I'm back from the purchasing office of a group of state food reserves. They bag flour, rice and seed grain, and are tendering for a floor-standing palletizing robot arm to end hand stacking at their depots. With our other orders that makes 800 arms a year.

What they need:

- It carries 140 kg, gripper included, at 3,195 mm from its turning axis to the centre of the tool flange. The load's centre may sit 100 mm off the flange's axis.
- Sacks stay level. The flange must serve heights from 700 to 2,200 mm above the floor, anywhere from 1.5 to 2.2 m out, with no dead sector around the robot.
- 500 cycles an hour, each with a 120° swing out and back, over two shifts.
- At most 1,150 kg, which is what the depots' trucks can lift into place.
- Flour dust and hosing down: IP65. The supply is 400 V three-phase, through a separate cabinet that is not part of this job.
- ISO 10218-1 applies. A loaded arm must not sink when the power fails.

What it must fit:

- The foundation plates are already cast in. They take eight M24 bolts at (±321, ±231) and (±231, ±321) mm from the centre, and two 20 mm locating pins 120 mm forward and 338 mm to either side.
- Grippers follow ISO 9409-1-125. Their hose needs a clear 50 mm passage through the flange's centre.

The tender gives points for upkeep. Depot fitters must be able to change any motor without taking the arm apart, and the store should hold no more than three kinds of motor.

Bids are opened on price. We need a works cost near €28,000 for each arm, without the cabinet. How it is made, and by whom, is open.

# The design

**Reaching 3.2 metres with a level sack**

The reach fixes the skeleton. I put the shoulder 330 mm in front of the turning axis and 645 mm above the floor, then use a 1,350 mm link, a 1,255 mm forearm and a wrist that sets the flange 265 mm further out and 250 mm down. With the link 5° above level and the forearm level, that gives 330 + 1,345 + 1,255 + 265 = 3,195 mm. The shoulder's offset takes 330 mm off the lever that the shoulder drive has to hold, worth 453 N m of payload alone.

At 2,200 mm high and 2.2 m out, the wrist axis lies √(1,605² + 1,805²) = 2,415 mm from the shoulder, inside the 2,605 mm of the two links. At 700 mm high and 1.5 m out it is 955 mm away, which folds the elbow to 137° of its 165°.

Two ways of keeping the flange level are open. Parallel rods do it without a motor, but they bring a row of extra pivots, each to be sealed against flour and each adding play at the flange. I take a driven wrist joint, A5, which the controller holds at 90° − A2 − A3. With A6 to turn the sack, that makes five driven axes.

**Holding the shoulder up**

The payload weighs 1,373 N. Fully forward its lever about the shoulder is 2,965 mm, so it asks 4,070 N m. With the links' own weight I estimate 8,700 N m. A motor of 26 N m through a ratio of 234 at 80 % efficiency gives 26 × 234 × 0.8 = 4,870 N m lasting. Without help the motor would need 46 N m and the load would exceed the gear's 7,000 N m rating. So the link gets a counterbalance, pulling on a lever 197 mm from the shoulder axis.

It must pull 19 kN upright and 31 kN fully forward, over 228 mm of stroke. A coil spring with that slope, 53 N/mm, has to be stretched 585 mm to reach 31 kN, which is too long for the space behind the shoulder. I use oil against nitrogen instead: a 60 mm bore, a 36 mm rod and two 0.75 l accumulators. The ring round the rod is 1,810 mm², so 172 bar gives 31 kN, and 31 kN × 0.19 m = 5,900 N m. The drive is left with 3,400 N m at most by my estimate, loaded or empty. The barrel's 10 mm wall sees 17.2 × 60 / 20 = 52 MPa, and the rod's 21 mm thread relief 31,100 / 346 = 90 MPa.

**Five drives from two motors**

The store wants few kinds of motor and the cost aim wants long runs, so A1, A2 and A3 share one motor (26 N m lasting, 70 N m peak) and A5 and A6 share a smaller one (9 and 28 N m). The gear ratios do the fitting. All five gears are bought two-stage cycloidal units whose own bearings carry the joint, so each joint can be held from one side and needs no second bearing.

- **A1:** ratio 189.5, 10,610 N m peak. The payload alone is 140 × 3.295² = 1,520 kg m²; with the arm and the motor's own rotor I estimate 3,500. That reaches 137°/s in about 0.8 s, and a 120° swing takes about 1.7 s.
- **A3:** the payload asks 1,373 × 1.62 = 2,225 N m, and the arm's own weight about 1,000 more. The gear is rated at 3,700.
- **A5:** the payload asks 1,373 × 0.365 = 501 N m, and I allow 137 for the wrist. The drive gives 9 × 106.7 × 0.8 = 770.
- **A6:** ratio 83, limited by its gear to 490 N m lasting.

Every motor has a spring-applied brake of 2.5 times its lasting torque. At A2 that is 65 × 234 = 15,200 N m, enough to hold the arm even if the counterbalance loses its gas.

A1 and A6 need hollow gears: A1 for the cables, A6 for the gripper's hose. Their motors therefore stand beside the axis and drive a centre gear through a pinion. The guard tubes inside leave 108 and 60 mm clear.

Having no dead sector means turning more than a full circle, and a fixed finger against a fixed block cannot allow that. A finger on the column pushes a trailing lever in the base, which swings 37° either way and stops the column at 186°, just past the working ±185°. At A2 the piston meets its gland going forward and a plastic buffer meets the column going back. A3 stops on a steel block at one end and on a cast lug at the other.

**Iron below, aluminium above**

A kilogram at the wrist costs the shoulder about 27 N m; a kilogram in the base costs nothing. The base, column and link arm are therefore ductile iron, and the forearm and wrist are aluminium A356. Aluminium throughout would save mass that the 1,150 kg limit doesn't ask us to save, at a price that the bid can't carry. Welded steel boxes would suit a few arms; at 800 a year a pattern pays, and a cored casting gives closed sections with bosses and cable room in one piece. All five are sand-cast with 3 mm to machine on the seats. General walls are 14 mm in the column, 11 in the link and 10 in the forearm.

The motor housings are sawn from an extrusion, since their section is constant. Their end plates are milled from plate. The covers are die-cast: 2,400 large and 1,600 small ones a year justify the dies. Pinions and centre gears are hobbed from 16MnCr5 and case-hardened. Brackets and flat covers are laser-cut, and the box behind the connector panel is welded from sheet.

**Cables, and the way it goes together**

Five motor cables, a data cable and an earth lead enter at the base's rear panel and rise through the A1 tube. Those for the upper axes leave under the column's tail, loop into the open foot of the link arm, run up inside it, come out at the elbow, where A3's branch off, and follow the forearm in a sleeve. Free loops at A2, A3 and A5 take up the motion between clamps. The resolver leads end in a box on the tail.

Assembly runs from the floor up:

1. The A1 gear is screwed to the column, then to the base from below.
2. The link arm comes with both its gears; the shoulder's carrier screws go in through the column's motor pocket, and the A2 motor then goes in between them.
3. The forearm and wrist follow in the same way.
4. The counterbalance is pinned in, then the box and harness are fitted.

Each motor sits on a spigot with four screws and two plugs. A large one brings its own pinion; a small one takes over the old motor's, which a screw pulls onto its taper. To change one, the fitter blocks the arm from falling or rising, because the brake leaves with the motor, drains the oil where needed and draws the motor out. Gauge cartridges at A1, A2, A3 and A5 then find the zero again. At A6 a stepped gauge from the depot's tools does it, with one pin in the wrist's rim and one in the flange's collar. With A2's motor out, up to 3,400 N m can move the link arm, or 8,700 if the counterbalance has lost its gas, so A2, A3 and A5 need locks that hold in any pose, still to be sized: a dead motor can't drive the arm to a pin hole.

**Against the tender**

- Payload and reach: met on torque, 140 kg at 3,195 mm: 3,400 of 4,870 N m at A2, 3,225 of 3,700 at A3 and 638 of 770 at A5.
- Level flange over the asked heights: met, with A5 between 35° and 116° of its −55° to 150°. All round: met, 370° in total.
- 500 cycles an hour: to be tested. Two swings at peak torque take about 3.4 of the 7.2 s, but at full stretch that averages 7,000 N m against the 3,940 that the A1 motor can keep up, so the controller holds A1 to 4,700 N m out there. A swing then takes 2.5 s, which averages 4,700 × √(5.0 / 7.2) = 3,900 N m and leaves 2.2 s for gripping, lifting and setting down. What the lifts ask of the A2 and A3 motors on average is still to be worked out.
- Two shifts: not shown. They make about 8,000 cycles a day, for which the gears' life and the castings' fatigue must be calculated.
- Mass: met as drawn, 1,019 of 1,150 kg.
- Supply: met, all five motors are 400 V types.
- IP65: to be tested. The base behind the connector panel is open to the floor, so a box welded to the panel closes its back. Five motor cables and the data cable leave it through six glands, and the earth stud stands outside it. The motor inlet and the data socket bring their own gaskets, and thread locker seals the inlet's screws. The gears, motors and electronics box have O-rings, lip seals, gaskets or sealant.
- ISO 10218-1: to be assessed. Holding on power failure: met by the brakes, with 15,200 N m against 8,700 at A2, 65 × 198 = 12,900 against 3,225 at A3 and 22.5 × 106.7 = 2,400 against 638 at A5. A5 and A6 have no hard stops and rely on the controller's limits.
- Foundation and tool patterns: met, though the flange's own screw heads notch the Ø80 centring over a quarter of its round. Hose passage: met, 60 mm.
- Motor change without stripping the arm: met once A2, A3 and A5 have their locks. Kinds of motor: met, with three ready spares. There are two motors, but with shrunk-on pinions they would make four kinds. The A5 and A6 pinions therefore sit on a 16° taper, so that one small spare serves both. An M6 screw pulls them on with 13 kN, which at a friction of 0.1 holds 13,000 × 0.1 × 0.0083 / 0.239 = 45 N m against the motor's peak of 28. The first ones are still to be proved at 28 N m.
- Cost: not costed; quotes for the gears, motors and castings must be set against the €28,000 before the bid. The shared motors, the iron lower links, the castings and the extruded housings serve it.

Weak spots that stay open:

- The motors are shut and uncooled. Their lasting torque needs about 15 kPa of shear in the air gap, near what such a motor can hold, so they need a heat run.
- The column casting is only just fed. The first ones should be sectioned or X-rayed at the ring and the shoulder.
- If the counterbalance loses its gas, the brake holds, but the drive cannot carry the stretched arm for long. There is only a gauge to show it, so a pressure switch that stops the arm must be added.
- The A3 stops are bare metal and hit hard. They could crack or shake a sack loose, so both need plastic buffers, sized for full speed and load, and broader lugs to carry them: today's overlap by 27 mm at most.
- The A1 stop is bare steel too. At 137°/s the stretched arm brings ½ × 3,500 × 2.39² = 10,000 J to it, so it needs a buffer, and its finger, lever and pin must be sized for that hit. So must A2's plastic buffer for its own.
- The forward stop at A2 acts through the counterbalance. A full-torque hit with the load puts (13,100 + 8,700) / 0.19 = 115 kN in the rod and about 730 MPa in its rear pin, so it needs a test. That is about where the pin yields, so the link arm must meet a buffer on the column before the piston lands. It has to be sized for a full-speed hit, and the cylinder needs a longer stroke, since the piston now lands 2 mm past the working range.
- The life of the free cable loops is unproven, as is that of the cables twisting in the A1 tube. Both need an endurance run.

**Stops and locks before anyone works under it**

The new stops, with the longer cylinder, the locks and the pressure switch are not in the model that follows. They hold up its release.

design.py (build123d, millimetres) builds the pieces and their assembly, and ends with product, the parts list, where each made piece names the folder of its shop programs. Its other words: bodies: what moves as one, the first standing still; joins: how the copies of a body hold; joints: a tree, each at 0 in the pose drawn; stops: copies that meet at the end of a range; loops: pins that close a linkage; couples: gears, screws, belts and cables; followers: pushed along until they touch; springs: their two ends; cables: drawn only; order: each copy with the way it comes from, and how far; show: about six seconds of the product at work; stands: false if it is held, hung or bolted down; mounted: what a wall, door or bench holds; pushed: stays until it is moved on; part_of: the larger machine; yearly: how many are made in a year; spec: the ratings, loads, sizes and flows of such a product; drives: what moves each axis; tools: tool points with their payload. Part 1 of 4:

FILE: design.py
"""Five-axis palletizing robot, 140 kg at 3195 mm reach.

Each link is drawn in its own frame: X forward or along the link, Y to the robot's left, Z up or across the link.
"""

import math
from collections import defaultdict, namedtuple
from functools import cache

from build123d import *


# ---------------------------------------------------------------- axes
A1, A2, A3, A5 = -32.4, -106.9, 88.5, 106.8
RANGE = {"A1": (-185, 185), "A2": (-140, -5), "A3": (0, 165), "A5": (-55, 150), "A6": (-350, 350)}
SPEED = {"A1": 137, "A2": 111, "A3": 119, "A5": 225, "A6": 321}
SHOULDER_X, SHOULDER_Z = 330, 645
LINK_LENGTH, ARM_LENGTH = 1350, 1255
HAND_X, HAND_Z = 265, -250
PAYLOAD_KG = 140

# ---------------------------------------------------------------- fits and standard sizes
STOCK = 3  # on cast faces that are machined
PLAY = 0.04  # off a spigot or pin that slips into its seat
SPIGOT_PLAY = 0.12  # off the milled spigots of the motors
PILOT_PLAY = 0.2  # off the large pilots of the gear units
GRIP = 0.03  # on a shaft that is pressed into its hub
LIGHT_GRIP, ROTOR_GRIP = 0.01, 0.04  # on the ground seats for bearings, and for the rotors, which go warm onto a chilled shaft
SHRINK_GRIP = 0.05  # on the motor shafts, under the large motors' pinions and all brake hubs, which are shrunk on
BOND = 0.03  # on a seat in which a bearing is set with retaining compound
LEAD_IN = 0.8
O_RING_CORD, O_RING_GROOVE = 3, (4, 2.3)  # width and depth: the cord is squeezed by 23 %
PITCH = {3: 0.5, 4: 0.7, 5: 0.8, 6: 1, 8: 1.25, 10: 1.5, 12: 1.75, 16: 2, 20: 2.5, 24: 3}
CLEAR = {3: 3.4, 4: 4.5, 5: 5.5, 6: 6.6, 8: 9, 10: 11, 12: 13.5, 16: 17.5, 24: 26}
CAP_HEAD = {3: (5.5, 2.5), 4: (7, 3), 5: (8.5, 4), 6: (10, 5), 8: (13, 6), 10: (16, 8), 12: (18, 10), 16: (24, 14)}  # ISO 4762: head, key
FRONT, BACK, LEFT, RIGHT, UP, DOWN = (1, 0, 0), (-1, 0, 0), (0, 1, 0), (0, -1, 0), (0, 0, 1), (0, 0, -1)


def even_angles(count, first=0.0):
    return [first + k * 360 / count for k in range(count)]


def four_groups(count, step):
    """Screws that stand in four groups along the flats of a square motor."""
    return [a + (k - (count - 1) / 2) * step for a in even_angles(4) for k in range(count)]


# ---------------------------------------------------------------- cycloidal gear units, which the gear maker builds to the robot's flange sizes
# z runs from the carrier's face into the housing
Ring = namedtuple("Ring", "size length r angles")
Unit = namedtuple("Unit", "name torque journal lip race body rim case flange height bore pins pin_r throw module sun planet face crank case_screws carrier_screws")
UNITS = {
    "A1": Unit("hollow cycloidal reducer", 4900, 178, 182, 194, 206, 240, (10, 125), (30, 117), 104, 57.5, 44, 6.5, 2.8, 2, 75, 54, 14, 17,
               Ring(12, 110, 223, even_angles(18, 10)), Ring(16, 55, 158, even_angles(18))),
    "A2": Unit("cycloidal reducer", 7000, 150, 154, 164, 175, 201, (7, 100), (35, 65), 108, 26, 52, 5, 2, 1.5, 18, 81, 16, 17,
               Ring(12, 50, 187.5, even_angles(32)), Ring(16, 55, 133, four_groups(6, 11.6))),
    "A3": Unit("cycloidal reducer", 3700, 119, 122, 129, 136, 160, (7, 92), (43, 70), 100, 26, 54, 3.5, 1.5, 1.5, 18, 66, 16, 14,
               Ring(10, 45, 147, even_angles(32)), Ring(12, 60, 110, four_groups(4, 11.5))),
    "A5": Unit("cycloidal reducer", 1000, 78, 80, 84, 87, 104, (7, 64), (42, 57), 66, 18, 40, 3, 1.3, 1.25, 18, 48, 10, 8,
               Ring(6, 30, 93, even_angles(16, 11.25)), Ring(10, 40, 70, four_groups(4, 17))),
    "A6": Unit("hollow cycloidal reducer", 490, 84, 88, 93, 99, 115, (2, 64), (37, 52), 72, 32.5, 34, 3.5, 1.6, 1.25, 66, 33, 9, 8,
               Ring(8, 30, 107, even_angles(12, 15)), Ring(10, 25, 47, even_angles(6, 15))),
}
PILOT_DEPTH = 5  # of a carrier in its link

# Spur stages in front of the two hollow units; z as in the unit
Stage = namedtuple("Stage", "module pinion wheel low width seat bearing seal tube key bearing_name")
STAGES = {
    "A1": Stage(2.5, 20, 116, 123, 22, 132, (130, 165, 18), (115, 150, 12), (108, 115), 12, "6826"),
    "A6": Stage(2, 20, 92, 86, 14, 77, (75, 95, 10), (65, 85, 8), (60, 65), 8, "6815"),
}

# ---------------------------------------------------------------- servomotors; z runs from the mounting face to the cap
# stator: outside, bore and the height of its winding heads
Motor = namedtuple("Motor", "flange body notch cover cover_notch spigot circle screw plate stack shield cap length cone stator shaft front rear seal stub tie cover_screw "
                            "brake brake_screw resolver sockets bearings torque watts amps")
MOTORS = {
    "Large": Motor(188, 176, 62, 146, 50, 130, 215, (12, 40), 22, 148, 170, 229, 245, (118, 72), (164, 112, 12), 48, (40, 80, 18), (30, 62, 16), (40, 55, 7), (35, 70),
                   (6, 150, 76, 46), (5, 12, 40, 63), (104, 34), (5, 50, 44), 17, [(26, 188), (-26, 188)], ("6208", "6206"), (26, 70), 6000, 19),
    "Small": Motor(126, 126, 37, 126, 37, 80, 130, (8, 35), 20, 134, 152, 211, 228, (102, 72), (104, 70, 10), 32, (25, 52, 15), (20, 47, 14), (25, 35, 7), (20, 32),
                   (6, 130, 55, 25), (4, 10, 24, 53), (80, 30), (4, 45, 34), 15, [(-18, 186), (18, 186)], ("6205", "6204"), (9, 28), 2500, 8),
}
MOTOR_OF = {"A1": "Large", "A2": "Large", "A3": "Large", "A5": "Small", "A6": "Small"}
SPIGOT_DEPTH = 4

# Where the carriers' and the motors' faces lie along each axis
A1_FACE, A1_MOTOR_Z, A1_MOTOR_ANGLE = 228, 505, 170
A2_FACE, A2_MOTOR_Y = 15, 45
A3_FACE, A3_MOTOR_Y = -5, 33
A5_FACE, A5_MOTOR_Y = 12, 48
A6_FACE, A6_MOTOR_Z, A6_MOTOR_ANGLE = -222, -84, 120

# ---------------------------------------------------------------- zeroing: a cartridge on one link passes 1 over a notch pin on the other
ZERO_R = {"A1": 280, "A2": 253, "A3": 186, "A5": 124}
GAUGE_STEM, NOTCH_HIGH = 36, 14
ZERO_SPAN = GAUGE_STEM + 1 + NOTCH_HIGH  # between their two pads

# ---------------------------------------------------------------- counterbalance
# Oil in the ring round the rod (1810 mm2) works against 1.3 l of nitrogen
#   A2 -97: 105 bar, 19 kN, no moment;  A2 -45: 126 bar, 4060 N m;  A2 -5: 172 bar, 31 kN, 5900 N m, after 228 of stroke
# Weight and payload ask 2600 to 8700 N m of A2 at -5; with the counterbalance its drive carries 3400 at most, in any pose.
PIVOT_X, PIVOT_Z = -462, 582  # on the column's tail
LEVER_X, LEVER_Z = 8, 197  # on the link arm
BALANCER_Y = -200
PIVOT_PIN_D, ROD_PIN_D = 40, 35
EYE_WIDTH, FORK_GAP = 46, 54


# ================================================================ drawing helpers
def polar(r, angle):
    return r * math.cos(math.radians(angle)), r * math.sin(math.radians(angle))


def swung(u, v, angle):
    c, s = polar(1, angle)
    return u * c - v * s, u * s + v * c


def facing(at, way, turn=0):
    """A plane at a point, with its normal along way, turned about it."""
    normal = Vector(way).normalized()
    ahead = Vector(FRONT if abs(normal.X) < 0.99 else LEFT)
    return Plane(Plane(at, x_dir=ahead - normal * ahead.dot(normal), z_dir=normal).location * Rot(0, 0, turn))


def side(y):
    """The plane of a side view (X, Z) at y; its normal points to the right."""
    return Plane.XZ.offset(-y)


def level(z):
    return Plane.XY.offset(z)


def ring_y(r, angles, y, x=0, z=0):
    """Points on a circle about an axis along Y."""
    return [(x + u, y, z + v) for u, v in (polar(r, a) for a in angles)]


def ring_z(r, angles, z, x=0, y=0):
    return [(x + u, y + v, z) for u, v in (polar(r, a) for a in angles)]


def belt(circles):
    """The face inside a belt laid anticlockwise round circles (u, v, r); r < 0 is a hollow, r = 0 or none a sharp corner."""
    circles = [(Vector(c[0], c[1]), c[2] if len(c) > 2 else 0) for c in circles]
    pairs = list(zip(circles, circles[1:] + circles[:1]))
    normals = [math.degrees(math.atan2((b - a).Y, (b - a).X) - math.acos((ra - rb) / (b - a).length)) for (a, ra), (b, rb) in pairs]
    edges = []
    for k, ((a, ra), (b, rb)) in enumerate(pairs):
        came, goes = normals[k - 1], normals[k]
        if ra:
            sweep = (goes - came) % 360 - (360 if ra < 0 else 0)
            edges.append(Edge.make_three_point_arc(*(a + Vector(polar(ra, came + sweep * t)) for t in (0, 0.5, 1))))
        edges.append(Edge.make_line(a + Vector(polar(ra, goes)), b + Vector(polar(rb, goes))))
    return Face(Wire(edges))


def corners(points):
    """The face of a polygon whose corners (u, v, r) are rounded."""
    flat = [Vector(p[0], p[1]) for p in points]
    if sum(a.cross(b).Z for a, b in zip(flat, flat[1:] + flat[:1])) < 0:
        return corners(points[::-1])
    circles = []
    for k, p in enumerate(points):
        r = p[2] if len(p) > 2 else 0
        back, on = (flat[k - 1] - flat[k]).normalized(), (flat[(k + 1) % len(flat)] - flat[k]).normalized()
        centre = flat[k] + (back + on) * (r / abs(back.cross(on).Z)) if r else flat[k]
        circles.append((centre.X, centre.Y, math.copysign(r, on.cross(back).Z)))
    return belt(circles)


def oblong(u0, u1, v0, v1, r=0):
    return corners([(u0, v0, r), (u1, v0, r), (u1, v1, r), (u0, v1, r)])


def disc(r, u=0, v=0):
    return Face(Wire.make_circle(r, Plane((u, v, 0))))


def lozenge(length, width, u=0, v=0, turn=0):
    """The pointed outline of a cast accessory boss."""
    a, b = length / 2, width / 2
    return Pos(u, v) * Rot(0, 0, turn) * corners([(a, 0, 5), (a - b, b, 5), (b - a, b, 5), (-a, 0, 5), (b - a, -b, 5), (a - b, -b, 5)])


def sector(r0, r1, a0, a1, u=0, v=0, ramp=(0, 0), r=4):
    """A lug on a round body from a0 to a1; ramp lengthens its root at either end."""
    steps = max(round((a1 - a0) / 12), 1)
    rim = [(*polar(r1, a0 + (a1 - a0) * k / steps), r if k in (0, steps) else 0.7 * r1) for k in range(steps + 1)]
    return Pos(u, v) * corners([polar(r0, a0 - ramp[0]), *rim, polar(r0, a1 + ramp[1])])


def across(face, y0, y1):
    """A side-view outline as a solid from y0 to y1."""
    return Solid.extrude(side(y0) * face, (0, y1 - y0, 0))


def upright(face, z0, z1):
    return Solid.extrude(level(z0) * face, (0, 0, z1 - z0))


def rod(at, way, d, length):
    return Solid.make_cylinder(d / 2, length, Plane(at, z_dir=way))


def spun(profile, at=Plane.XY):
    """A profile of (r, z) or (r, z, corner radius) as a solid round the normal of at."""
    return at * Solid.revolve(Plane.XZ * corners(profile), 360, Axis.Z)


def pad(face, at, height, sunk=25, taper=10):
    """A cast boss with that top face at height over the plane, flaring down into the wall."""
    with BuildPart() as boss:
        extrude(at.offset(height) * face, amount=height + sunk, dir=-at.z_dir, taper=-taper)
    return boss.part.solid()


def spaced(rows, count=14):
    """Rows at even steps, on curves that pass through the given ones and never overshoot them."""
    steps = [b[0] - a[0] for a, b in zip(rows, rows[1:])]
    rates = [[(v - u) / h for u, v in zip(a, b)] for a, b, h in zip(rows, rows[1:], steps)]
    slopes = [rates[0], *([2 * p * q / (p + q) if p * q > 0 else 0 for p, q in zip(a, b)] for a, b in zip(rates, rates[1:])), rates[-1]]
    out = []
    for i in range(count):
        x = rows[0][0] + i * sum(steps) / (count - 1)
        k = min(sum(r[0] <= x for r in rows) - 1, len(steps) - 1)
        t, h = (x - rows[k][0]) / steps[k], steps[k]
        out.append([(1 + 2 * t) * (1 - t) ** 2 * a + t * (1 - t) ** 2 * h * p + t * t * (3 - 2 * t) * b + t * t * (t - 1) * h * q
                    for a, b, p, q in zip(rows[k], rows[k + 1], slopes[k], slopes[k + 1])])
    return out


def lofted(rows, section, count=14):
    """A smooth solid along X. section(*row[1:]) gives the corners (y, z, blend) of each cross-section."""
    wires = []
    for x, *sizes in spaced(rows, count):
        points = section(*sizes)
        flat = [Vector(x, p[0], p[1]) for p in points]
        ends = [[c + (n - c) * min(p[2] / (n - c).length, 0.46) for n in (flat[k - 1], flat[(k + 1) % len(flat)])] for k, (c, p) in enumerate(zip(flat, points))]
        edges = []
        for k, (c, (start, end)) in enumerate(zip(flat, ends)):
            edges += [Edge.make_bezier(start, c, end)] * bool(points[k][2]) + [Edge.make_line(end, ends[(k + 1) % len(flat)][0])]
        wires.append(Wire(edges))
    return Solid.make_loft(wires)


def rim_edges(shape, keep=lambda centre: True):
    """The edges at which a sculpted flank meets the side-view outline."""
    def is_flank(face):
        return all(abs(face.normal_at(e.position_at(0.5)).Y) > 0.45 for e in face.edges())
    walls = {e for f in shape.faces() if not is_flank(f) for e in f.edges()}
    return [e for f in shape.faces() if is_flank(f) for e in f.edges() if e in walls and keep(e.center())]


# ================================================================ machined features; way points out of the metal, toward the tool
Seat = namedtuple("Seat", "at way d clear core fit", defaults=(0, False))  # a round face at `at`, free for `clear` above it; core: the hole already in it; fit: H7 with a lead-in
Spigot = namedtuple("Spigot", "at way d outer high")  # a round boss that is left standing on a shoulder at `at`
Drilled = namedtuple("Drilled", "spots way d depth ream", defaults=(False,))
Tapped = namedtuple("Tapped", "spots way d depth pitch", defaults=(None,))
Sunk = namedtuple("Sunk", "spots way d depth")  # flat-bottomed counterbore


def pitch_of(hole):
    return hole.pitch or PITCH[hole.d]


def core_hole(hole):
    """Diameter and depth of the drill under a thread."""
    d = hole.d - pitch_of(hole)
    return round(d, 1) if d < 13 else round(2 * d) / 2, hole.depth + 2.5 * pitch_of(hole)


def cutters(feature):
    """The metal that a feature takes away."""
    if isinstance(feature, Seat):
        r, h = feature.d / 2, feature.clear
        mouth = [(r, h - LEAD_IN), (r + LEAD_IN, h), (r + LEAD_IN, h + 0.5), (0, h + 0.5)] if feature.fit else [(r, h), (0, h)]
        return [spun([(0, 0), (r, 0), *mouth], facing(feature.at, feature.way))]
    if isinstance(feature, Spigot):
        return [spun([(feature.d / 2, 0), (feature.outer / 2, 0), (feature.outer / 2, feature.high), (feature.d / 2, feature.high)], facing(feature.at, feature.way))]
    r, depth = feature.d / 2, feature.depth
    floor = [(r, -depth), (0, -depth)]
    if isinstance(feature, Tapped):
        d, deep = core_hole(feature)
        floor = [(r, -depth), (d / 2, -depth), (d / 2, -deep), (0, -deep - d / 2 * math.tan(math.radians(20)))]
    if isinstance(feature, Drilled):
        floor = [(r, -depth), (0, -depth - r * math.tan(math.radians(20)))]
    return [spun([(0, 0.5), (r, 0.5), *floor], facing(spot, feature.way)) for spot in feature.spots]


def machine(features):
    """Cuts the features out of the part that is being built: faces and seats first, then the holes."""
    for kinds in ((Seat, Spigot), (Sunk,), (Drilled, Tapped)):
        if tools := [tool for f in features if isinstance(f, kinds) for tool in cutters(f)]:
            add(tools, mode=Mode.SUBTRACT)


def shifted(at, way, distance):
    return tuple(a + w * distance for a, w in zip(at, way))


def spot_face(at, way, d):
    return Seat(at, way, d, STOCK + 1)


def tapped_pad(spots, way, d, size, depth, pitch=None):
    """A cast pad, faced and tapped."""
    middle = tuple(sum(c) / len(spots) for c in zip(*spots))
    return [spot_face(middle, way, d), Tapped(spots, way, size, depth, pitch)]


def gauge_seat(spot, way):
    """A zeroing cartridge reaches through its lug."""
    return [*tapped_pad([spot], way, 26, 12, 14, 1), Drilled([spot], way, 9, GAUGE_STEM - 4)]


def case_seat(axis, at, way, spots, floor, clear=STOCK + 1):
    """Face, pilot bore and screw ring that take a gear unit's case; the pilot is bored floor deep."""
    u = UNITS[axis]
    screws = u.case_screws
    return [Seat(at, way, 2 * u.rim + 4, clear, 2 * u.body - 4 * STOCK), Seat(shifted(at, way, -floor), way, 2 * u.body, floor, 2 * u.body - 4 * STOCK, True),
            Tapped(spots, way, screws.size, screws.length - (u.flange[1] - u.flange[0]) + 3)]


def motor_seat(axis, at, way, turn, d, shaft_hole):
    """Face, spigot seat and four threads that take a motor; an O-ring lies between the spigot and the seat's floor."""
    m, face, deep = MOTORS[MOTOR_OF[axis]], facing(at, way, turn), SPIGOT_DEPTH + O_RING_GROOVE[1]
    spots = [tuple(face.from_local_coords(p)) for p in ring_z(m.circle / 2, even_angles(4, 45), 0)]
    ears = [spot_face(spot, way, 36) for spot in spots if d < m.circle + 30]
    return [Seat(at, way, d, STOCK + 1, shaft_hole), *ears, Seat(shifted(at, way, -deep), way, m.spigot, deep, shaft_hole, True),
            Tapped(spots, way, m.screw[0], m.screw[1] - m.plate + 3)]


def stage_distance(axis):
    s = STAGES[axis]
    return s.module * (s.pinion + s.wheel) / 2


# ================================================================ base frame
FOOT_HALF, FOOT_CORNER, FOOT_PAD = 377, 243, 32
ANCHORS = [(sx * a, sy * b, FOOT_PAD) for a, b in ((321, 231), (231, 321)) for sx in (1, -1) for sy in (1, -1)]
LOCATORS = [(120, -338, FOOT_PAD + 4), (120, 338, FOOT_PAD + 4)]
BASE_TOP, BASE_DECK, BASE_SINK = A1_FACE + PILOT_DEPTH, 198, 2
BASE_FLARE = [(191, BASE_TOP + STOCK), (191, 222), (199, 219, 3), (199, 208), (203, 204), (216, 120, 260), (268, 52, 120), (380, 24, 200), (470, 24)]
BASE_HOLLOW = [(186, BASE_DECK, 8), (204, 116, 260), (259, 41, 120), (335, 18), (335, 0)]
HOUSING_REAR, HOUSING_TOP, HOUSING_LOW = -455, 300, 14
HOUSING_HALF = (194, 172)  # at the bottom and at the top
HOUSING_POCKET = [(-432, 44), (-400, 48), (-351, 76), (-314, 158), (-432, 158)]  # beside the trailing stop
HOUSING_VAULT = [(220, 190), (220, BASE_DECK), (254, 226), (330, 226), (330, 190)]  # under the floor of the finger's slot
FINGER_SLOT = (336, 244, 286)  # radius, floor, roof
PANEL_OPENING = (130, 55, 205)  # half width, bottom, and 12 above the top
PANEL_SCREWS = [(HOUSING_REAR, y, z) for y in (-145, 0, 145) for z in (40, 220)]
STOP_X, STOP_PIN_D, STOP_FLOOR = -400, 20, 252  # the trailing stop's pivot
STOP_LEVER = (130, 20, 10, 25)  # length, hub and tip radius, thickness
STOP_SWING = 37  # the finger is stopped at 186.3 degrees either way
STOP_POCKET = [(STOP_X, 0, STOP_LEVER[1] + 6), *((STOP_X + u, v, STOP_LEVER[2]) for u, v in (polar(STOP_LEVER[0], a) for a in (0.8 - STOP_SWING, STOP_SWING - 0.8)))]
STOP_COVER_SCREWS = [(x, y, HOUSING_TOP) for x, y in ((-352, 86), (-352, -86), (-425, 56), (-425, -56))]
A1_GAUGE = (*polar(ZERO_R["A1"], 125), 378)  # on the column
A1_NOTCH = (*polar(ZERO_R["A1"], 153), A1_GAUGE[2] - ZERO_SPAN)
A1_DRAIN = polar(90, 150)  # under the deck, in reach through the panel's opening


@cache
def base_casting():
    plan = corners([(sx * a, sy * b, 30) for (sx, sy), pair in zip(((1, 1), (-1, 1), (-1, -1), (1, -1)), (1, -1, 1, -1))
                    for a, b in ((FOOT_HALF, FOOT_CORNER), (FOOT_CORNER, FOOT_HALF))[::pair]])
    low, top = HOUSING_HALF
    slot_r, slot_floor, slot_roof = FINGER_SLOT
    half, sill, lintel = PANEL_OPENING
    with BuildPart() as housing:
        extrude(Plane.YZ.offset(HOUSING_REAR - STOCK) * corners([(-low, HOUSING_LOW), (low, HOUSING_LOW), (top, HOUSING_TOP + STOCK, 8), (-top, HOUSING_TOP + STOCK, 8)]), amount=400)
        add(pad(disc(12, *A1_NOTCH[:2]), level(HOUSING_TOP), A1_NOTCH[2] + STOCK - HOUSING_TOP, 5, 4))
        add(spun([(0, BASE_TOP - 8), (215, BASE_TOP - 8), (250, slot_floor), (slot_r, slot_floor, 14), (slot_r, slot_roof, 14), (252, slot_roof), (252, 360), (0, 360)]), mode=Mode.SUBTRACT)
        add([upright(belt(STOP_POCKET), STOP_FLOOR - 4, 360), upright(oblong(-304, -200, -92, 92), STOP_FLOOR - 4, 360)], mode=Mode.SUBTRACT)
        add(upright(disc(20, STOP_X), STOP_FLOOR - 10, STOP_FLOOR + STOCK))
    with BuildPart() as base:
        add(spun([(0, 9), (470, 9), *BASE_FLARE[::-1], (0, BASE_TOP + STOCK)]))
        add(upright(plan, 0, 400), mode=Mode.INTERSECT)
        add(housing.part)
        add([upright(Rot(0, 0, a) * corners([(362, -100, 20), (441, -108, 24), (441, 108, 24), (362, 100, 20)]), -STOCK, FOOT_PAD + STOCK) & upright(plan.scale(1.004), -10, 50) for a in even_angles(4, 45)])
        add([pad(oblong(-46, 46, -22, 22, 10), facing((x, y, 24), UP, 90 * (abs(x) > abs(y))), z + STOCK - 24, 8) for x, y, z in LOCATORS])
        add(spun([(0, BASE_DECK), *BASE_HOLLOW[:-1], (335, -10), (0, -10)]), mode=Mode.SUBTRACT)
        inside = Plane.YZ.offset(HOUSING_REAR + 22)
        room = inside * corners([(12 - low, 28, 8), (low - 12, 28, 8), (top - 7, 226, 8), (7 - top, 226, 8)])
        add(Solid.extrude(room, (170, 0, 0)), mode=Mode.SUBTRACT)
        add(Solid.extrude(room, (290, 0, 0)) & spun(HOUSING_VAULT), mode=Mode.SUBTRACT)
        add(Solid.extrude(inside * corners([(11 - low, 0), (low - 11, 0), (top - 7, BASE_DECK, 8), (7 - top, BASE_DECK, 8)]), (290, 0, 0)) & upright(disc(326), 0, 300), mode=Mode.SUBTRACT)
        add(Solid.extrude(Plane.YZ.offset(HOUSING_REAR - 10) * oblong(-half, half, sill, lintel - 12, 16), (330, 0, 0)), mode=Mode.SUBTRACT)
        add([upright(corners([(x, way * y, 8) for x, y in HOUSING_POCKET]), 200, 276) for way in (-1, 1)], mode=Mode.SUBTRACT)
        add(upright(disc(UNITS["A1"].bore - 2), BASE_DECK - 10, 300), mode=Mode.SUBTRACT)
    return base.part


def base_features():
    u = UNITS["A1"]
    screws, drain = ring_z(u.carrier_screws.r, u.carrier_screws.angles, BASE_DECK), (*A1_DRAIN, BASE_DECK)
    return [
        *(spot_face((*polar(395, a), 0), DOWN, 240) for a in even_angles(4, 45)),
        Sunk([*screws, drain], DOWN, 26, BASE_SINK), Drilled(screws, DOWN, CLEAR[16], 40), Tapped([shifted(drain, UP, BASE_SINK)], DOWN, 16, 14, 1.5), Drilled([drain], DOWN, 10, 40),
        Seat((0, 0, BASE_TOP), UP, 392, STOCK + 1, 330), Seat((0, 0, A1_FACE), UP, 2 * u.lip, PILOT_DEPTH, 2 * u.bore - 10, True),
        *(Seat(spot, UP, 56, 14) for spot in ANCHORS), Drilled(ANCHORS, UP, 25, FOOT_PAD + 4),
        *(spot_face(shifted(spot, FRONT, x), UP, 54) for spot in LOCATORS for x in (-26, 0, 26)), Drilled(LOCATORS, UP, 20, 38, True),
        Seat((-385, 0, HOUSING_TOP), UP, 240, STOCK + 1), Tapped(STOP_COVER_SCREWS, UP, 8, 15),
        spot_face((STOP_X, 0, STOP_FLOOR), UP, 42), Drilled([(STOP_X, 0, STOP_FLOOR)], UP, STOP_PIN_D, 30, True),
        *tapped_pad([A1_NOTCH], UP, 30, 8, 12),
        Seat((HOUSING_REAR, 0, 150), BACK, 500, STOCK + 1), Tapped(PANEL_SCREWS, BACK, 6, 12),
    ]


def make_base_frame():
    with BuildPart() as base:
        add(base_casting())
        machine(base_features())
    return base.part


# ================================================================ rotating column
COLUMN_FOOT = A1_FACE + UNITS["A1"].flange[1]
COLUMN_WALL, COLUMN_DECK = 14, (380, 412)
SHOULDER_FACE = A2_FACE - PILOT_DEPTH
SHOULDER_OUTLINE = [(SHOULDER_X, SHOULDER_Z, 183), (310, 620, 210), (150, 480, 222), (-150, 390, 30), (196, 385, 25)]
# x, then y of the left flank at the bottom, at its crown (and the crown's z) and at the top
SHOULDER_ROWS = [(-215, 95, 125, 500, 70), (-100, 196, 214, 520, 150), (0, 220, 240, 540, 180), (150, 226, 242, 560, 185), (300, 204, 216, 590, 144), (430, 160, 178, 620, 104), (540, 104, 126, 640, 60)]
SHOULDER_BEVEL = [(SHOULDER_X, SHOULDER_Z + 40, 250), (300, 1000), (-400, 1000), (-400, 240), (80, 262)]  # at y = -30; it rises to the left
MOTOR_POCKET = [(SHOULDER_X, SHOULDER_Z + 2, 152), (290, 632, 150), (165, 552, 42), (262, 620, 124)]
TAIL_OUTLINE = [(PIVOT_X, PIVOT_Z - 4, 54), (-215, 436, -10), (-150, 390), (150, 390), (150, 672)]
TAIL_PLAN = [(-530, -77), (-28, 40, 146), (-44, 55, 145), (-530, 89)]
TAIL_HOLLOW = [(-392, 621), (-392, 518), (-210, 460), (-150, 404), (150, 404), (150, 658)]
PIVOT_HOLLOW = [(PIVOT_X, PIVOT_Z - 2, 34), (-380, 524, 8), (-380, 610, 8)]
DECK_HOLLOW = [(-120, -124, 12), (-70, -172, 30), (40, -188, 80), (150, -122, 80), (192, -8, 12), (136, -8, 12), (92, -84, 80), (10, -124, 80)]
WELL = [(-276, -76, 24), (62, -76, 70), (62, 136, 40), (-276, 136, 24)]  # the opening for the A1 motor and the harness
TAIL_POCKET = [(-468, 582, 33), (-432, 547, 8), (-408, 608, 8)]
TAIL_POCKET_Y, PIVOT_BOSS_Y, PIVOT_BORE_DEPTH = 58, -160, 108
PIVOT_SCREWS = [(PIVOT_X, TAIL_POCKET_Y, PIVOT_Z + z) for z in (-11, 11)]
TAIL_EARTH_SCREWS = [(-418, TAIL_POCKET_Y, 603), (-436, TAIL_POCKET_Y, 556)]
COLUMN_BOSSES = [(x, 254, z) for x in (-11, 94) for z in (455, 560)]
BOSS_RIBS, BOSS_RIB_WIDTH, BOSS_RIB_TOP = [(-11, 194), (84, 202)], 32, 570  # inside the wall, from the deck up behind those bosses: x and y of the crest
BOX_X, BOX_Y, BOX_Z = -385, 3, 648
BOX_SCREWS = [(BOX_X + x, BOX_Y + y, BOX_Z) for x in (-48, 8) for y in (-50, 50)]
BOX_WINDOW = (BOX_X + 27, BOX_X + 75, BOX_Y - 44, BOX_Y + 58, 10)
A2_CABLE_HOLE = (176, 130, 534)
TAIL_PAD = [(x, -98, 493) for x in (-386, -355)]
TAIL_BRACKET_SCREWS = [(x, -102, 462) for x in (-330, -298)]
FOOT_BRACKET_SCREWS = [(x, -190, 442) for x in (-18, 18)]
HARNESS_EXIT = [(-350, 441), (-110, 441), (-110, 483, 4), (-267, 483), (-267, 530), (-350, 530)]  # under the tail
HARNESS_EXIT_Y = (-64, -18)
A2_GAUGE = ring_y(ZERO_R["A2"], [73], -120)[0]  # on the link arm
A2_NOTCH = ring_y(ZERO_R["A2"], [171], A2_GAUGE[1] + ZERO_SPAN, SHOULDER_X, SHOULDER_Z)[0]
COLUMN_TOP_BOSSES = [(-22, 166, 664), (-186, 150, 653)]
COLUMN_PLUG = (*polar(172, -116), 446)


def a1_motor_at():
    return (*polar(stage_distance("A1"), A1_MOTOR_ANGLE), A1_MOTOR_Z)


def shoulder_body(wall=0):
    def section(low, crown, crown_z, high):
        inner = SHOULDER_FACE - STOCK + 2 * wall
        return [(inner, 340, 0), (low - wall, 340, 0), (crown - wall, crown_z, 120), (high - wall, 850, 0), (inner, 850, 0)]
    with BuildPart() as body:
        add(across(belt([(u, v, r - wall) for u, v, r in SHOULDER_OUTLINE]), -20, 300))
        add(lofted(SHOULDER_ROWS, section, 10), mode=Mode.INTERSECT)
        if not wall:
            fillet(rim_edges(body.part, lambda c: c.Y > 60), 14)
        add(Solid.extrude(side(-30) * Pos(0, wall * 1.1) * belt(SHOULDER_BEVEL), (0, 330, 62)), mode=Mode.INTERSECT)
    return body.part


def tail_body(wall=0):
    with BuildPart() as body:
        add(across(belt(TAIL_HOLLOW if wall else TAIL_OUTLINE), -200, 300))
        add(upright(belt([(p[0], p[1], p[2] - wall) if len(p) > 2 else (p[0], p[1] - math.copysign(wall, p[1])) for p in TAIL_PLAN]), 300, 700), mode=Mode.INTERSECT)
        if not wall:
            fillet([e for e in body.edges() if e.bounding_box().min.Z > 440 and e.bounding_box().size.X > 20], 9)
    return body.part


@cache
def column_casting():
    u, stage, motor = UNITS["A1"], STAGES["A1"], a1_motor_at()
    deck_low, deck_top = COLUMN_DECK
    shoulder = (SHOULDER_X, SHOULDER_Z)
    with BuildPart() as room:
        add([shoulder_body(COLUMN_WALL), tail_body(COLUMN_WALL), across(belt(PIVOT_HOLLOW), PIVOT_BOSS_Y + PIVOT_BORE_DEPTH, 34)])
        add(upright(disc(700), 300, deck_top + STOCK), mode=Mode.SUBTRACT)
        add(across(belt([(a, b, r + COLUMN_WALL - 2) for a, b, r in MOTOR_POCKET]), -30, 300), mode=Mode.SUBTRACT)
        add(across(disc(196, *shoulder), -30, 300), mode=Mode.SUBTRACT)
        add([Solid.extrude(Plane.YZ.offset(x - BOSS_RIB_WIDTH / 2) * corners([(y, deck_top), (y + 50, deck_top), (y + 50, BOSS_RIB_TOP + 50), (y, BOSS_RIB_TOP, 20)]), (BOSS_RIB_WIDTH, 0, 0))
             for x, y in BOSS_RIBS], mode=Mode.SUBTRACT)
        add([upright(disc(45, *motor[:2]), 400, 490), upright(oblong(motor[0] - 100, motor[0] + 96, -120, 200), 484, A1_MOTOR_Z - 3)], mode=Mode.SUBTRACT)
    with BuildPart() as column:
        add(spun([(0, COLUMN_FOOT - STOCK), (u.rim, COLUMN_FOOT - STOCK), (u.rim, 420, 45), (110, 458), (0, 458)]))
        add([shoulder_body(), tail_body(), upright(disc(45, *motor[:2]), 400, 490)])
        add(across(corners([(-440, 540), (-420, 476, 20), (-232, 404), (-200, 404), (-200, 540)]), -92, -66))
        add(spun([(0, 0), (50, 0), (46, 40, 20), (36, -60 - PIVOT_BOSS_Y + STOCK), (0, -60 - PIVOT_BOSS_Y + STOCK)], facing((PIVOT_X, -60, PIVOT_Z), RIGHT)))
        add([pad(lozenge(46, 30, turn=45 if (x > 0) == (z > 500) else -45), facing((x, y - 20, z), LEFT), 20 + STOCK, 8) for x, y, z in COLUMN_BOSSES])
        add([pad(lozenge(74, 30), facing((sum(p[0] for p in spots) / 2, spots[0][1] + 12, spots[0][2]), RIGHT), 12 + STOCK, 6) for spots in (TAIL_PAD, TAIL_BRACKET_SCREWS)])
        add([pad(disc(13), facing((x, y, z - 16), UP), 16 + STOCK, 8) for x, y, z in BOX_SCREWS])
        add([pad(lozenge(70, 26), facing((0, FOOT_BRACKET_SCREWS[0][1], 430), UP), 12 + STOCK, 4), pad(disc(17), facing((*COLUMN_PLUG[:2], 430), UP), 16 + STOCK, 4)])
        add([upright(sector(225, r, a0, a1, ramp=(16, 2)), 359, A1_GAUGE[2] + top) for r, a0, a1, top in ((295, 119, 128, STOCK), (270, 218, 228, 0), (248, 305, 322, 0))])
        add([pad(disc(11), facing((x, y, z - 8), UP), 8 + STOCK, 14, 3) for x, y, z in COLUMN_TOP_BOSSES])
        add([across(sector(209, 246, 149, 152, *shoulder, ramp=(0, 10)), -34, 50), across(sector(170, 240, -84, -62, *shoulder, ramp=(16, -2), r=8), 9, 58),
             across(sector(170, 200, -24, -4, *shoulder, ramp=(4, 8)), 14, 90), across(disc(13, *A2_NOTCH[::2]), A2_NOTCH[1] - STOCK, 30)])
        add(room.part, mode=Mode.SUBTRACT)
        add(upright(corners(WELL), A1_MOTOR_Z - 2, 700), mode=Mode.SUBTRACT)
        add([upright(disc(90, *motor[:2]), 490, A1_MOTOR_Z + STOCK), *(upright(disc(16, x, y), 474, A1_MOTOR_Z + STOCK) for x, y, _ in ring_z(MOTORS["Large"].circle / 2, even_angles(4, 45), 0, *motor[:2]))])
        add(across(belt(MOTOR_POCKET), A2_MOTOR_Y + STOCK, 300), mode=Mode.SUBTRACT)
        add(across(belt(TAIL_POCKET), TAIL_POCKET_Y + STOCK, 200), mode=Mode.SUBTRACT)
        add([across(disc(30, *shoulder), -20, 60), rod(A2_CABLE_HOLE, BACK, 56, 130), across(corners(HARNESS_EXIT), *HARNESS_EXIT_Y), upright(oblong(*BOX_WINDOW), 600, 700)], mode=Mode.SUBTRACT)
        add([spun([(0, 300), (u.body - STOCK, 300), (u.body - STOCK, deck_low - 2, 6), (0, deck_low - 2)]), upright(disc(stage.seal[1] / 2 - 6), 360, 430), upright(disc(33, *motor[:2]), 360, 520)], mode=Mode.SUBTRACT)
        add([upright(corners(DECK_HOLLOW), 360, deck_top), rod((PIVOT_X, PIVOT_BOSS_Y - 10, PIVOT_Z), LEFT, PIVOT_PIN_D - 2 * STOCK, PIVOT_BORE_DEPTH + 20)], mode=Mode.SUBTRACT)
    return column.part


def column_features():
    a1, a2, stage = UNITS["A1"], UNITS["A2"], STAGES["A1"]
    deck_low, deck_top = COLUMN_DECK
    screws = ring_y(a2.carrier_screws.r, a2.carrier_screws.angles, A2_FACE, SHOULDER_X, SHOULDER_Z)
    return [
        *case_seat("A1", (0, 0, COLUMN_FOOT), DOWN, ring_z(a1.case_screws.r, a1.case_screws.angles, COLUMN_FOOT), 11),
        Seat((0, 0, deck_low + stage.bearing[2]), DOWN, stage.bearing[1] + BOND, stage.bearing[2] + 2, stage.seal[1] - 14, True),
        Seat((0, 0, deck_top), DOWN, stage.seal[1], 14, stage.seal[1] - 14, True),
        Seat((SHOULDER_X, SHOULDER_FACE, SHOULDER_Z), RIGHT, 2 * a2.rim + 6, STOCK + 1, 2 * a2.lip - 20), Seat((SHOULDER_X, A2_FACE, SHOULDER_Z), RIGHT, 2 * a2.lip, PILOT_DEPTH, 56, True),
        Drilled(screws, RIGHT, CLEAR[16], A2_MOTOR_Y - A2_FACE + 5),
        spot_face((PIVOT_X, PIVOT_BOSS_Y, PIVOT_Z), RIGHT, 84), Seat((PIVOT_X, PIVOT_BOSS_Y + PIVOT_BORE_DEPTH + 1, PIVOT_Z), RIGHT, PIVOT_PIN_D, PIVOT_BORE_DEPTH + 1, 0, True),
        *tapped_pad(TAIL_PAD, RIGHT, 80, 8, 12), *tapped_pad(TAIL_BRACKET_SCREWS, RIGHT, 80, 8, 14), *tapped_pad([A2_NOTCH], RIGHT, 28, 8, 14),
        *motor_seat("A2", (SHOULDER_X, A2_MOTOR_Y, SHOULDER_Z), LEFT, 0, 294, 60),
        *(f for spot in COLUMN_BOSSES for f in tapped_pad([spot], LEFT, 52, 12, 18)),
        Seat((PIVOT_X - 6, TAIL_POCKET_Y, PIVOT_Z), LEFT, 52, STOCK + 1), Drilled(PIVOT_SCREWS, LEFT, CLEAR[10], 26),
        Sunk([shifted(p, LEFT, STOCK) for p in TAIL_EARTH_SCREWS], LEFT, 14, STOCK), Tapped(TAIL_EARTH_SCREWS, LEFT, 8, 14),
        *motor_seat("A1", a1_motor_at(), UP, 0, 184, 66),
        *(f for spot in BOX_SCREWS for f in tapped_pad([spot], UP, 32, 6, 12)), *tapped_pad(FOOT_BRACKET_SCREWS, UP, 76, 8, 14),
        *(f for spot in COLUMN_TOP_BOSSES for f in tapped_pad([spot], UP, 26, 8, 12)),
        *gauge_seat(A1_GAUGE, UP), *tapped_pad([COLUMN_PLUG], UP, 40, 16, 14, 1.5), Drilled([COLUMN_PLUG], UP, 10, 72),
    ]


def make_rotating_column():
    with BuildPart() as column:
        add(column_casting())
        machine(column_features())
    return column.part


# ================================================================ link arm; X runs from A2 to A3, Z to the rear
LINK_WALL = 11
LINK_FOOT_Y, LINK_HEAD_Y = A2_FACE - UNITS["A2"].flange[1], A3_FACE - UNITS["A3"].flange[1]
# y, then z of the foot's front, of the neck's front and rear, and of the lever's root: the link narrows toward its outer side
LINK_SIDES = [(-20, -203, -126, 144, 144), (-400, -188, -90, 108, 114)]
# x; y of the inner ridge and its fall for each 100 across; y of the outer ridge and its falls to the front and to the rear
LINK_ROWS = [(-70, -60, 30, -300, 18, 5), (180, -70, 30, -332, 18, 14), (420, -112, 33, -351, 19, 20), (700, -134, 34, -357, 20, 20), (950, -134, 36, -341, 19, 19),
             (1100, -116, 34, -316, 15, 15), (1250, -88, 14, -274, 8, 8), (1380, -84, 6, -240, 5, 5), (1530, -84, 6, -200, 5, 5)]
GROOVE = [(195, 7), (300, 14), (700, 14), (1060, 11)]  # x and depth under the outer ridge
LEVER_HOLLOW = [(86, 152, 20), (50, 110, 8), (170, 110, 8)]
DISH, DISH_FLOOR = [(LINK_LENGTH + 4, 0, 118), (1214, 0, 24)], -146
LINK_PADS = [(178, -338, -28), (1074, -327, 0)]
LINK_BOSSES = [(707, -354, 76), (707, -354, -80), (557, -354, 76), (557, -354, -90)]
ROD_PLATE_Y, ROD_BORE_DEPTH = -272, 128
ROD_PLATE = (31, 40, -50)  # radius, length, direction
ROD_PLATE_HOLES = (-10, 10, 36, 56)
A3_GAUGE = ring_y(ZERO_R["A3"], [-59], -104, LINK_LENGTH)[0]
A2_BUFFER = (229, -20, 0)
DISH_SCREWS = [(1276, DISH_FLOOR - 10, z) for z in (-34, 34)]
FOOT_CLAMP_SCREWS = [(x, -146, -90) for x in (-100, -68)]
LINK_PLUGS = [(-110, -142, 20), (1306, DISH_FLOOR - 8, -66)]  # the link is turned to bring each plug to the bottom, or to the oil level


def link_outline(foot, front, rear, lever_root, wall):
    front_neck, rear_neck = (1040, front - 500, -500 - wall), (1060, rear + 600, -600 - wall)
    if wall:
        return [(-60, foot + wall - 2), front_neck, (1300, -134), (1300, 139), rear_neck, (-60, lever_root - wall)]
    return [(-20, foot + 16, 16), front_neck, (LINK_LENGTH, 0, 158), rear_neck, (200, lever_root + 90, -90), (LEVER_X, LEVER_Z, 51)]


def along_rod_plate(distance):
    u, v = polar(distance, ROD_PLATE[2])
    return LEVER_X + u, ROD_PLATE_Y, LEVER_Z + v


def link_body(wall=0):
    def section(inner, fall, outer, front, rear):
        a, b = inner - wall, outer + wall
        return [(a - 2.1 * fall, -210, 0), (a, 0, 5), (a - 2.6 * fall, 260, 0), (b + 2.6 * rear, 260, 0), (b, 0, 5), (b + 2.1 * front, -210, 0)]
    with BuildPart() as body:
        loft([side(y) * belt(link_outline(*sizes, wall)) for y, *sizes in LINK_SIDES], ruled=True)
        add(lofted(LINK_ROWS, section), mode=Mode.INTERSECT)
        if not wall:
            fillet(rim_edges(body.part), 11)
    return body.part


def groove_section(y):
    return [(y, 0, 0), (y - 18, 70, 0), (y - 18, -70, 0)]

@cache
def link_casting():
    a2, a3 = UNITS["A2"], UNITS["A3"]
    foot, head = facing((0, LINK_FOOT_Y + STOCK, 0), RIGHT), facing((LINK_LENGTH, LINK_HEAD_Y + STOCK, 0), RIGHT)
    foot_hub = spun([(0, 0), (a2.rim, 0), (a2.rim, 90, 34), (0, 90)], foot)
    head_hub = spun([(0, 0), (a3.rim, 0), (a3.rim, 30), (150, 36), (142, 82, 8), (0, 82)], head)
    ridge = {x: outer for x, _, _, outer, _, _ in spaced(LINK_ROWS, 321)}
    groove = [(x, ridge[x] + depth) for x, depth in ((x, spaced(GROOVE, 174)[(x - 195) // 5][1]) for x in (195, 250, 300, 420, 560, 700, 830, 950, 1060))]
    with BuildPart() as room:
        add(link_body(LINK_WALL))
        add(across(belt(LEVER_HOLLOW), -262, -130))
        add(lofted([(x + way * 20, y + LINK_WALL + 1) for (x, y), way in zip(groove, (-1, *[0] * (len(groove) - 2), 1))], groove_section, 8), mode=Mode.SUBTRACT)
        add([foot_hub, head_hub], mode=Mode.SUBTRACT)
    with BuildPart() as link:
        add(link_body())
        add(lofted(groove, groove_section, 8), mode=Mode.SUBTRACT)
        add([foot_hub, head_hub])
        add([pad(oblong(-20, 20, -68, 68, 12), facing((x, y + 12, z), RIGHT), 12 + STOCK, 20, 6) for x, y, z in LINK_PADS])
        add([pad(lozenge(44, 28, turn=math.copysign(55, z * (630 - x))), facing((x, y + 12, z), RIGHT), 12 + STOCK, 10) for x, y, z in LINK_BOSSES])
        add([across(corners([polar(190, -40), (*polar(250, -14), 70), (252, 0, 4), (190, 0)]), -82, LINK_FOOT_Y - 1),
             across(corners([polar(209, -30), (*polar(249, -14), 70), (251, 0, 4), (207, 0), (*polar(214, -15), 150)]), LINK_FOOT_Y - 2, 3),
             *(across(sector(190, 226, a - 1, a + 1, ramp=(7, 3), r=3), -95, LINK_FOOT_Y - 2) for a in (-74, -142)),
             across(belt([(*A2_GAUGE[::2], 23), (*polar(176, 86), 8), (*polar(176, 58), 8)]), A2_GAUGE[1] - STOCK, -92)])
        add([across(sector(150, 191, 185, 215, LINK_LENGTH, r=8), -110, LINK_HEAD_Y - 1), across(sector(158, 190, 186, 214, LINK_LENGTH, r=7) - disc(166, LINK_LENGTH), LINK_HEAD_Y - 2, -16),
             across(Pos(LINK_LENGTH, 0) * belt([(*polar(ZERO_R["A3"], -59), 18), (*polar(146, -36), 6), (*polar(146, -66), 6)]), A3_GAUGE[1] - STOCK, LINK_HEAD_Y - 3)])
        add(room.part, mode=Mode.SUBTRACT)
        add(across(belt(DISH), -330, DISH_FLOOR - STOCK), mode=Mode.SUBTRACT)
        add([pad(disc(r), facing(shifted(spot, LEFT, 6), RIGHT), 6 + STOCK, 6) for r, spots in ((11, DISH_SCREWS + FOOT_CLAMP_SCREWS), (15, LINK_PLUGS)) for spot in spots])
        add([spun([(0, -5), (a2.body - STOCK, -5), (a2.body - STOCK, 48), (158, 54), (152, 72, 6), (0, 72)], foot), spun([(0, -5), (a3.body - STOCK, -5), (a3.body - STOCK, 30), (120, 34), (120, 58, 6), (0, 58)], head)], mode=Mode.SUBTRACT)
        add(across(belt([(LEVER_X, LEVER_Z, 52), (110, 250, 10), (-80, 280, 10), (-80, 130, 10)]), BALANCER_Y - FORK_GAP / 2, BALANCER_Y + FORK_GAP / 2), mode=Mode.SUBTRACT)
        add(across(belt([(*along_rod_plate(s)[::2], ROD_PLATE[0] + 5) for s in (0, ROD_PLATE[1])]), -330, ROD_PLATE_Y - STOCK), mode=Mode.SUBTRACT)
        add(across(disc(ROD_PIN_D / 2 - STOCK, LEVER_X, LEVER_Z), -330, ROD_PLATE_Y + ROD_BORE_DEPTH - STOCK), mode=Mode.SUBTRACT)
    return link.part


def link_features():
    a2, a3 = UNITS["A2"].case_screws, UNITS["A3"].case_screws
    return [
        *case_seat("A2", (0, LINK_FOOT_Y, 0), LEFT, ring_y(a2.r, a2.angles, LINK_FOOT_Y), 37),
        *case_seat("A3", (LINK_LENGTH, LINK_HEAD_Y, 0), LEFT, ring_y(a3.r, a3.angles, LINK_HEAD_Y, LINK_LENGTH), 24),
        *(f for x, y, z in LINK_PADS for f in tapped_pad([(x, y, z - 15), (x, y, z + 15)], RIGHT, 150, 8, 12)),
        *(f for spot in LINK_BOSSES for f in tapped_pad([spot], RIGHT, 50, 10, 14)),
        *(spot_face(along_rod_plate(ROD_PLATE[1] * t), RIGHT, 2 * ROD_PLATE[0] + 6) for t in (0, 0.5, 1)), Tapped([along_rod_plate(s) for s in ROD_PLATE_HOLES[2:]], RIGHT, 6, 13),
        Seat((LEVER_X, ROD_PLATE_Y + ROD_BORE_DEPTH, LEVER_Z), RIGHT, ROD_PIN_D, ROD_BORE_DEPTH, ROD_PIN_D - 2 * STOCK, True),
        *(f for spot in DISH_SCREWS for f in tapped_pad([spot], RIGHT, 28, 8, 14)), *(f for spot in FOOT_CLAMP_SCREWS for f in tapped_pad([spot], RIGHT, 30, 8, 14)),
        *(f for spot in LINK_PLUGS for f in tapped_pad([spot], RIGHT, 36, 16, 32, 1.5)),
        *(f for spot in (A2_GAUGE, A3_GAUGE) for f in gauge_seat(spot, RIGHT)), Tapped([A2_BUFFER], UP, 8, 16),
    ]


def make_link_arm():
    with BuildPart() as link:
        add(link_casting())
        machine(link_features())
    return link.part


# ================================================================ forearm; X runs from A3 to A5
ARM_WALL = 10
ARM_HUB_R, ARM_POCKET_R, ARM_RIM_Y = 143, 135, 162
ARM_HUB_FACE, ARM_TIP_Y = A3_FACE - PILOT_DEPTH, A5_FACE - UNITS["A5"].flange[1]
ARM_OUTLINE = [(0, 0, 138), (520, -1236, -1200), (750, -1638, -1600), (ARM_LENGTH, 0, 111), (640, -2210, 2400), (-48, 172, 18)]
# x; z of the ridges; y of the left ridge and its fall for each 100 above and below; the same for the right ridge
ARM_ROWS = [(-160, 60, 158, 20, 8, -4, 14, 6), (100, 70, 166, 28, 14, -6, 16, 12), (350, 82, 156, 30, 28, -20, 26, 34), (600, 82, 128, 32, 26, -50, 30, 38),
            (850, 68, 68, 26, 18, -94, 28, 30), (1030, 40, 14, 14, 8, -128, 20, 20), (1230, 10, -4, 8, 6, -146, 16, 16), (1390, 0, -8, 6, 6, -116, 12, 12)]
TIP_HOLLOW = [(ARM_LENGTH + u, v, 10) for u, v in ((22, -70), (60, -44), (76, 0), (60, 44), (22, 70))]
LUG_HOLLOW, LUG_FLOOR_Y = (180, 204, 24, 36), -30  # the core in the A3 stop lug: radii and angles
ARM_WINDOW, SCOOP_R = (1196, 15, 54), 148
ARM_TOP_BOSSES = [(x, 108, 218) for x in (-22, 358)]
ARM_SIDE_BOSSES = [(609, -56, 107), (615, -42, 6), (1037, -136, 69), (1019, -126, -26)]
ARM_SIDE_PAD = [(x, -34, 96) for x in (385, 417)]
ELBOW_CLAMP_SCREWS = [(x, -24, 112) for x in (262, 294)]
SLEEVE_CLAMP_SCREWS = [(492, -44, 72), (1090, -144, 52)]
ARM_EARTH_STUDS = [(280, 60, -74), (326, 60, -66)]
ARM_PLUGS = [(ARM_LENGTH, -139, -68), (ARM_LENGTH + 56, -134, 40)]
A3_BUFFER_SCREWS, A3_BUFFER_SCREW_Y = (160, 194), 10
A5_GAUGE = ring_y(ZERO_R["A5"], [185], 60)[0]  # on the wrist
A3_NOTCH, A5_NOTCH = ring_y(ZERO_R["A3"], [33], A3_GAUGE[1] + ZERO_SPAN)[0], ring_y(ZERO_R["A5"], [192], A5_GAUGE[1] - ZERO_SPAN, ARM_LENGTH)[0]


def arm_body(wall=0):
    def section(z, left, left_up, left_down, right, right_up, right_down):
        a, b, up, down = left - wall, right + wall, 2.05 - z / 100, 1.55 + z / 100
        up, down = min(up, 1.4 + z / 400 + max(left - 100, 0) / 200), min(down, 1.3 + max(left - 110, 0) / 55)
        return [(a - down * left_down, z - 100 * down, 0), (a, z, 45), (a - up * left_up, z + 100 * up, 0), (b + up * right_up, z + 100 * up, 0), (b, z, 45), (b + down * right_down, z - 100 * down, 0)]
    with BuildPart() as body:
        add(across(belt([(u, v, r - wall) for u, v, r in ARM_OUTLINE]), -200, 220))
        add(lofted(ARM_ROWS, section), mode=Mode.INTERSECT)
        if not wall:
            fillet(rim_edges(body.part), 12)
    return body.part


@cache
def arm_casting():
    a5 = UNITS["A5"]
    tip = facing((ARM_LENGTH, ARM_TIP_Y + STOCK, 0), RIGHT)
    hub = spun([(0, 0), (ARM_HUB_R, 0), (ARM_HUB_R, ARM_RIM_Y - ARM_HUB_FACE + STOCK, 3), (0, ARM_RIM_Y - ARM_HUB_FACE + STOCK)], facing((0, ARM_HUB_FACE - STOCK, 0), LEFT))
    scoop = spun([(0, 0), (124, 0, 16), (SCOOP_R, 8, 14), (SCOOP_R + 24, 70), (0, 70)], facing((ARM_LENGTH, ARM_TIP_Y + STOCK, 0), LEFT))
    with BuildPart() as room:
        add(arm_body(ARM_WALL))
        add(across(disc(ARM_HUB_R + 2), -50, 200), mode=Mode.SUBTRACT)
        add(spun([(0, -80), (SCOOP_R + 40, -80), (SCOOP_R + 12, -4), (128, 13), (110, 32), (92, 43), (0, 43)], Plane(tip.location * Rot(0, 0, 7))), mode=Mode.SUBTRACT)
        add([across(oblong(ARM_LENGTH + 8, 1400, -150, 150), -200, 0), across(disc(17, *ARM_PLUGS[0][::2]), -200, 0)], mode=Mode.SUBTRACT)
        add(across(sector(*LUG_HOLLOW), LUG_FLOOR_Y, 30))
    with BuildPart() as arm:
        add(arm_body())
        add(hub)
        add(scoop, mode=Mode.SUBTRACT)
        add(spun([(0, 0), (a5.rim + 1, 0), (a5.rim + 1, 22), (90, 36), (0, 36)], tip))
        add([pad(lozenge(42, 28), facing((x, y, 190), UP), z - 190 + STOCK, 8, 6) for x, y, z in ARM_TOP_BOSSES])
        add([pad(lozenge(52, 28), facing((x, y + 10, z), RIGHT), 10 + STOCK, 12) for x, y, z in ARM_SIDE_BOSSES + SLEEVE_CLAMP_SCREWS])
        add([pad(lozenge(80, 28), facing(((a[0] + b[0]) / 2, a[1] + 10, a[2]), RIGHT), 10 + STOCK, 14) for a, b in (ARM_SIDE_PAD, ELBOW_CLAMP_SCREWS)])
        add([pad(disc(11), facing((x, y, z + 10), DOWN), 10 + STOCK, 10) for x, y, z in ARM_EARTH_STUDS])
        add([pad(disc(16), facing((x, y + 8, z), RIGHT), 8 + STOCK, 6, 6) for x, y, z in ARM_PLUGS])
        add([across(sector(170, 216, 20, 40, r=5), -43, 20), across(sector(135, 170, -42, -37, ramp=(4, 10)), -12, 24),
             pad(disc(10), facing(A3_NOTCH, RIGHT), STOCK, 14, 4), pad(disc(10), facing(A5_NOTCH, LEFT), STOCK, 56, 4)])
        add(room.part, mode=Mode.SUBTRACT)
        add([across(disc(ARM_POCKET_R), A3_MOTOR_Y + STOCK, 220), across(disc(30), -30, 50), across(disc(ARM_WINDOW[2], *ARM_WINDOW[:2]), -200, -86), rod((120, 95, 30), FRONT, 70, 50)], mode=Mode.SUBTRACT)
        add([spun([(0, -5), (a5.body - STOCK, -5), (a5.body - STOCK, 14), (77, 16), (77, 30, 4), (0, 30)], tip), across(corners(TIP_HOLLOW), ARM_TIP_Y - 58, ARM_TIP_Y),
             across(disc(UNITS["A3"].lip - STOCK), -30, A3_FACE - STOCK)], mode=Mode.SUBTRACT)
    return arm.part


def arm_features():
    a3, a5 = UNITS["A3"], UNITS["A5"].case_screws
    return [
        Seat((0, ARM_HUB_FACE, 0), RIGHT, 2 * ARM_HUB_R + 4, STOCK + 1, 2 * a3.lip - 20), Seat((0, A3_FACE, 0), RIGHT, 2 * a3.lip, PILOT_DEPTH, 56, True),
        Drilled(ring_y(a3.carrier_screws.r, a3.carrier_screws.angles, A3_FACE), RIGHT, CLEAR[12], A3_MOTOR_Y - A3_FACE + 5),
        *motor_seat("A3", (0, A3_MOTOR_Y, 0), LEFT, 0, 252, 60),
        *case_seat("A5", (ARM_LENGTH, ARM_TIP_Y, 0), LEFT, ring_y(a5.r, a5.angles, ARM_TIP_Y, ARM_LENGTH), 9),
        *(f for spot in ARM_TOP_BOSSES for f in tapped_pad([spot], UP, 48, 12, 20)),
        *(f for spots, size in ((ARM_SIDE_BOSSES, 8), (SLEEVE_CLAMP_SCREWS, 6)) for spot in spots for f in tapped_pad([spot], RIGHT, 56, size, 15)),
        *tapped_pad(ARM_SIDE_PAD, RIGHT, 84, 8, 14), *tapped_pad(ELBOW_CLAMP_SCREWS, RIGHT, 84, 8, 14), *tapped_pad([A3_NOTCH], RIGHT, 26, 8, 14), *tapped_pad([A5_NOTCH], LEFT, 24, 8, 12),
        *(f for spot in ARM_PLUGS for f in (*tapped_pad([spot], RIGHT, 38, 16, 14, 1.5), Drilled([spot], RIGHT, 10, ARM_TIP_Y - spot[1] - 22))),
        *(f for spot in ARM_EARTH_STUDS for f in tapped_pad([spot], DOWN, 28, 8, 15)),
        *(Tapped(ring_y(ARM_HUB_R, [a], A3_BUFFER_SCREW_Y), ring_y(1, [a], 0)[0], 10, 18.5) for a in A3_BUFFER_SCREWS),
    ]


def make_forearm():
    with BuildPart() as arm:
        add(arm_casting())
        machine(arm_features())
    return arm.part


# ================================================================ wrist frame; origin on A5
WRIST_R, WRIST_POCKET_R, WRIST_RIGHT, WRIST_LEFT = 106, 97, -28, 112
WRIST_OUTLINE = [(0, 0, WRIST_R), (190, 200, 370), (250, -158, 8), (250, -108, 8), (186, -46, -54)]
WRIST_HOLLOW = [(30, -116, 6), (120, -146, 30), (186, -142), (186, -121), (142, -104, 20), (112, -50, 8)]  # part of the A6 oil room
HAND_TOP, HAND_FACE = -98, A6_FACE + UNITS["A6"].flange[1]
A6_SEAL_FLOOR = HAND_TOP - 3
WRIST_BRACKET_SCREWS = [(205, -122, z) for z in (-114, -156)]
WRIST_PAD = [(258, -120, z) for z in (-114, -156)]
WRIST_PLUGS = [(40, WRIST_LEFT, -111), (302, 116, -130)]
A5_SCREW_SINK, HAND_BEARING = 11, -120
A6_MARK = (4, 5)  # diameter and depth of the two holes for the A6 zeroing gauge, in the wrist's rim and the flange's collar


def a6_motor_at():
    u, v = polar(stage_distance("A6"), A6_MOTOR_ANGLE)
    return HAND_X + u, v, A6_MOTOR_Z
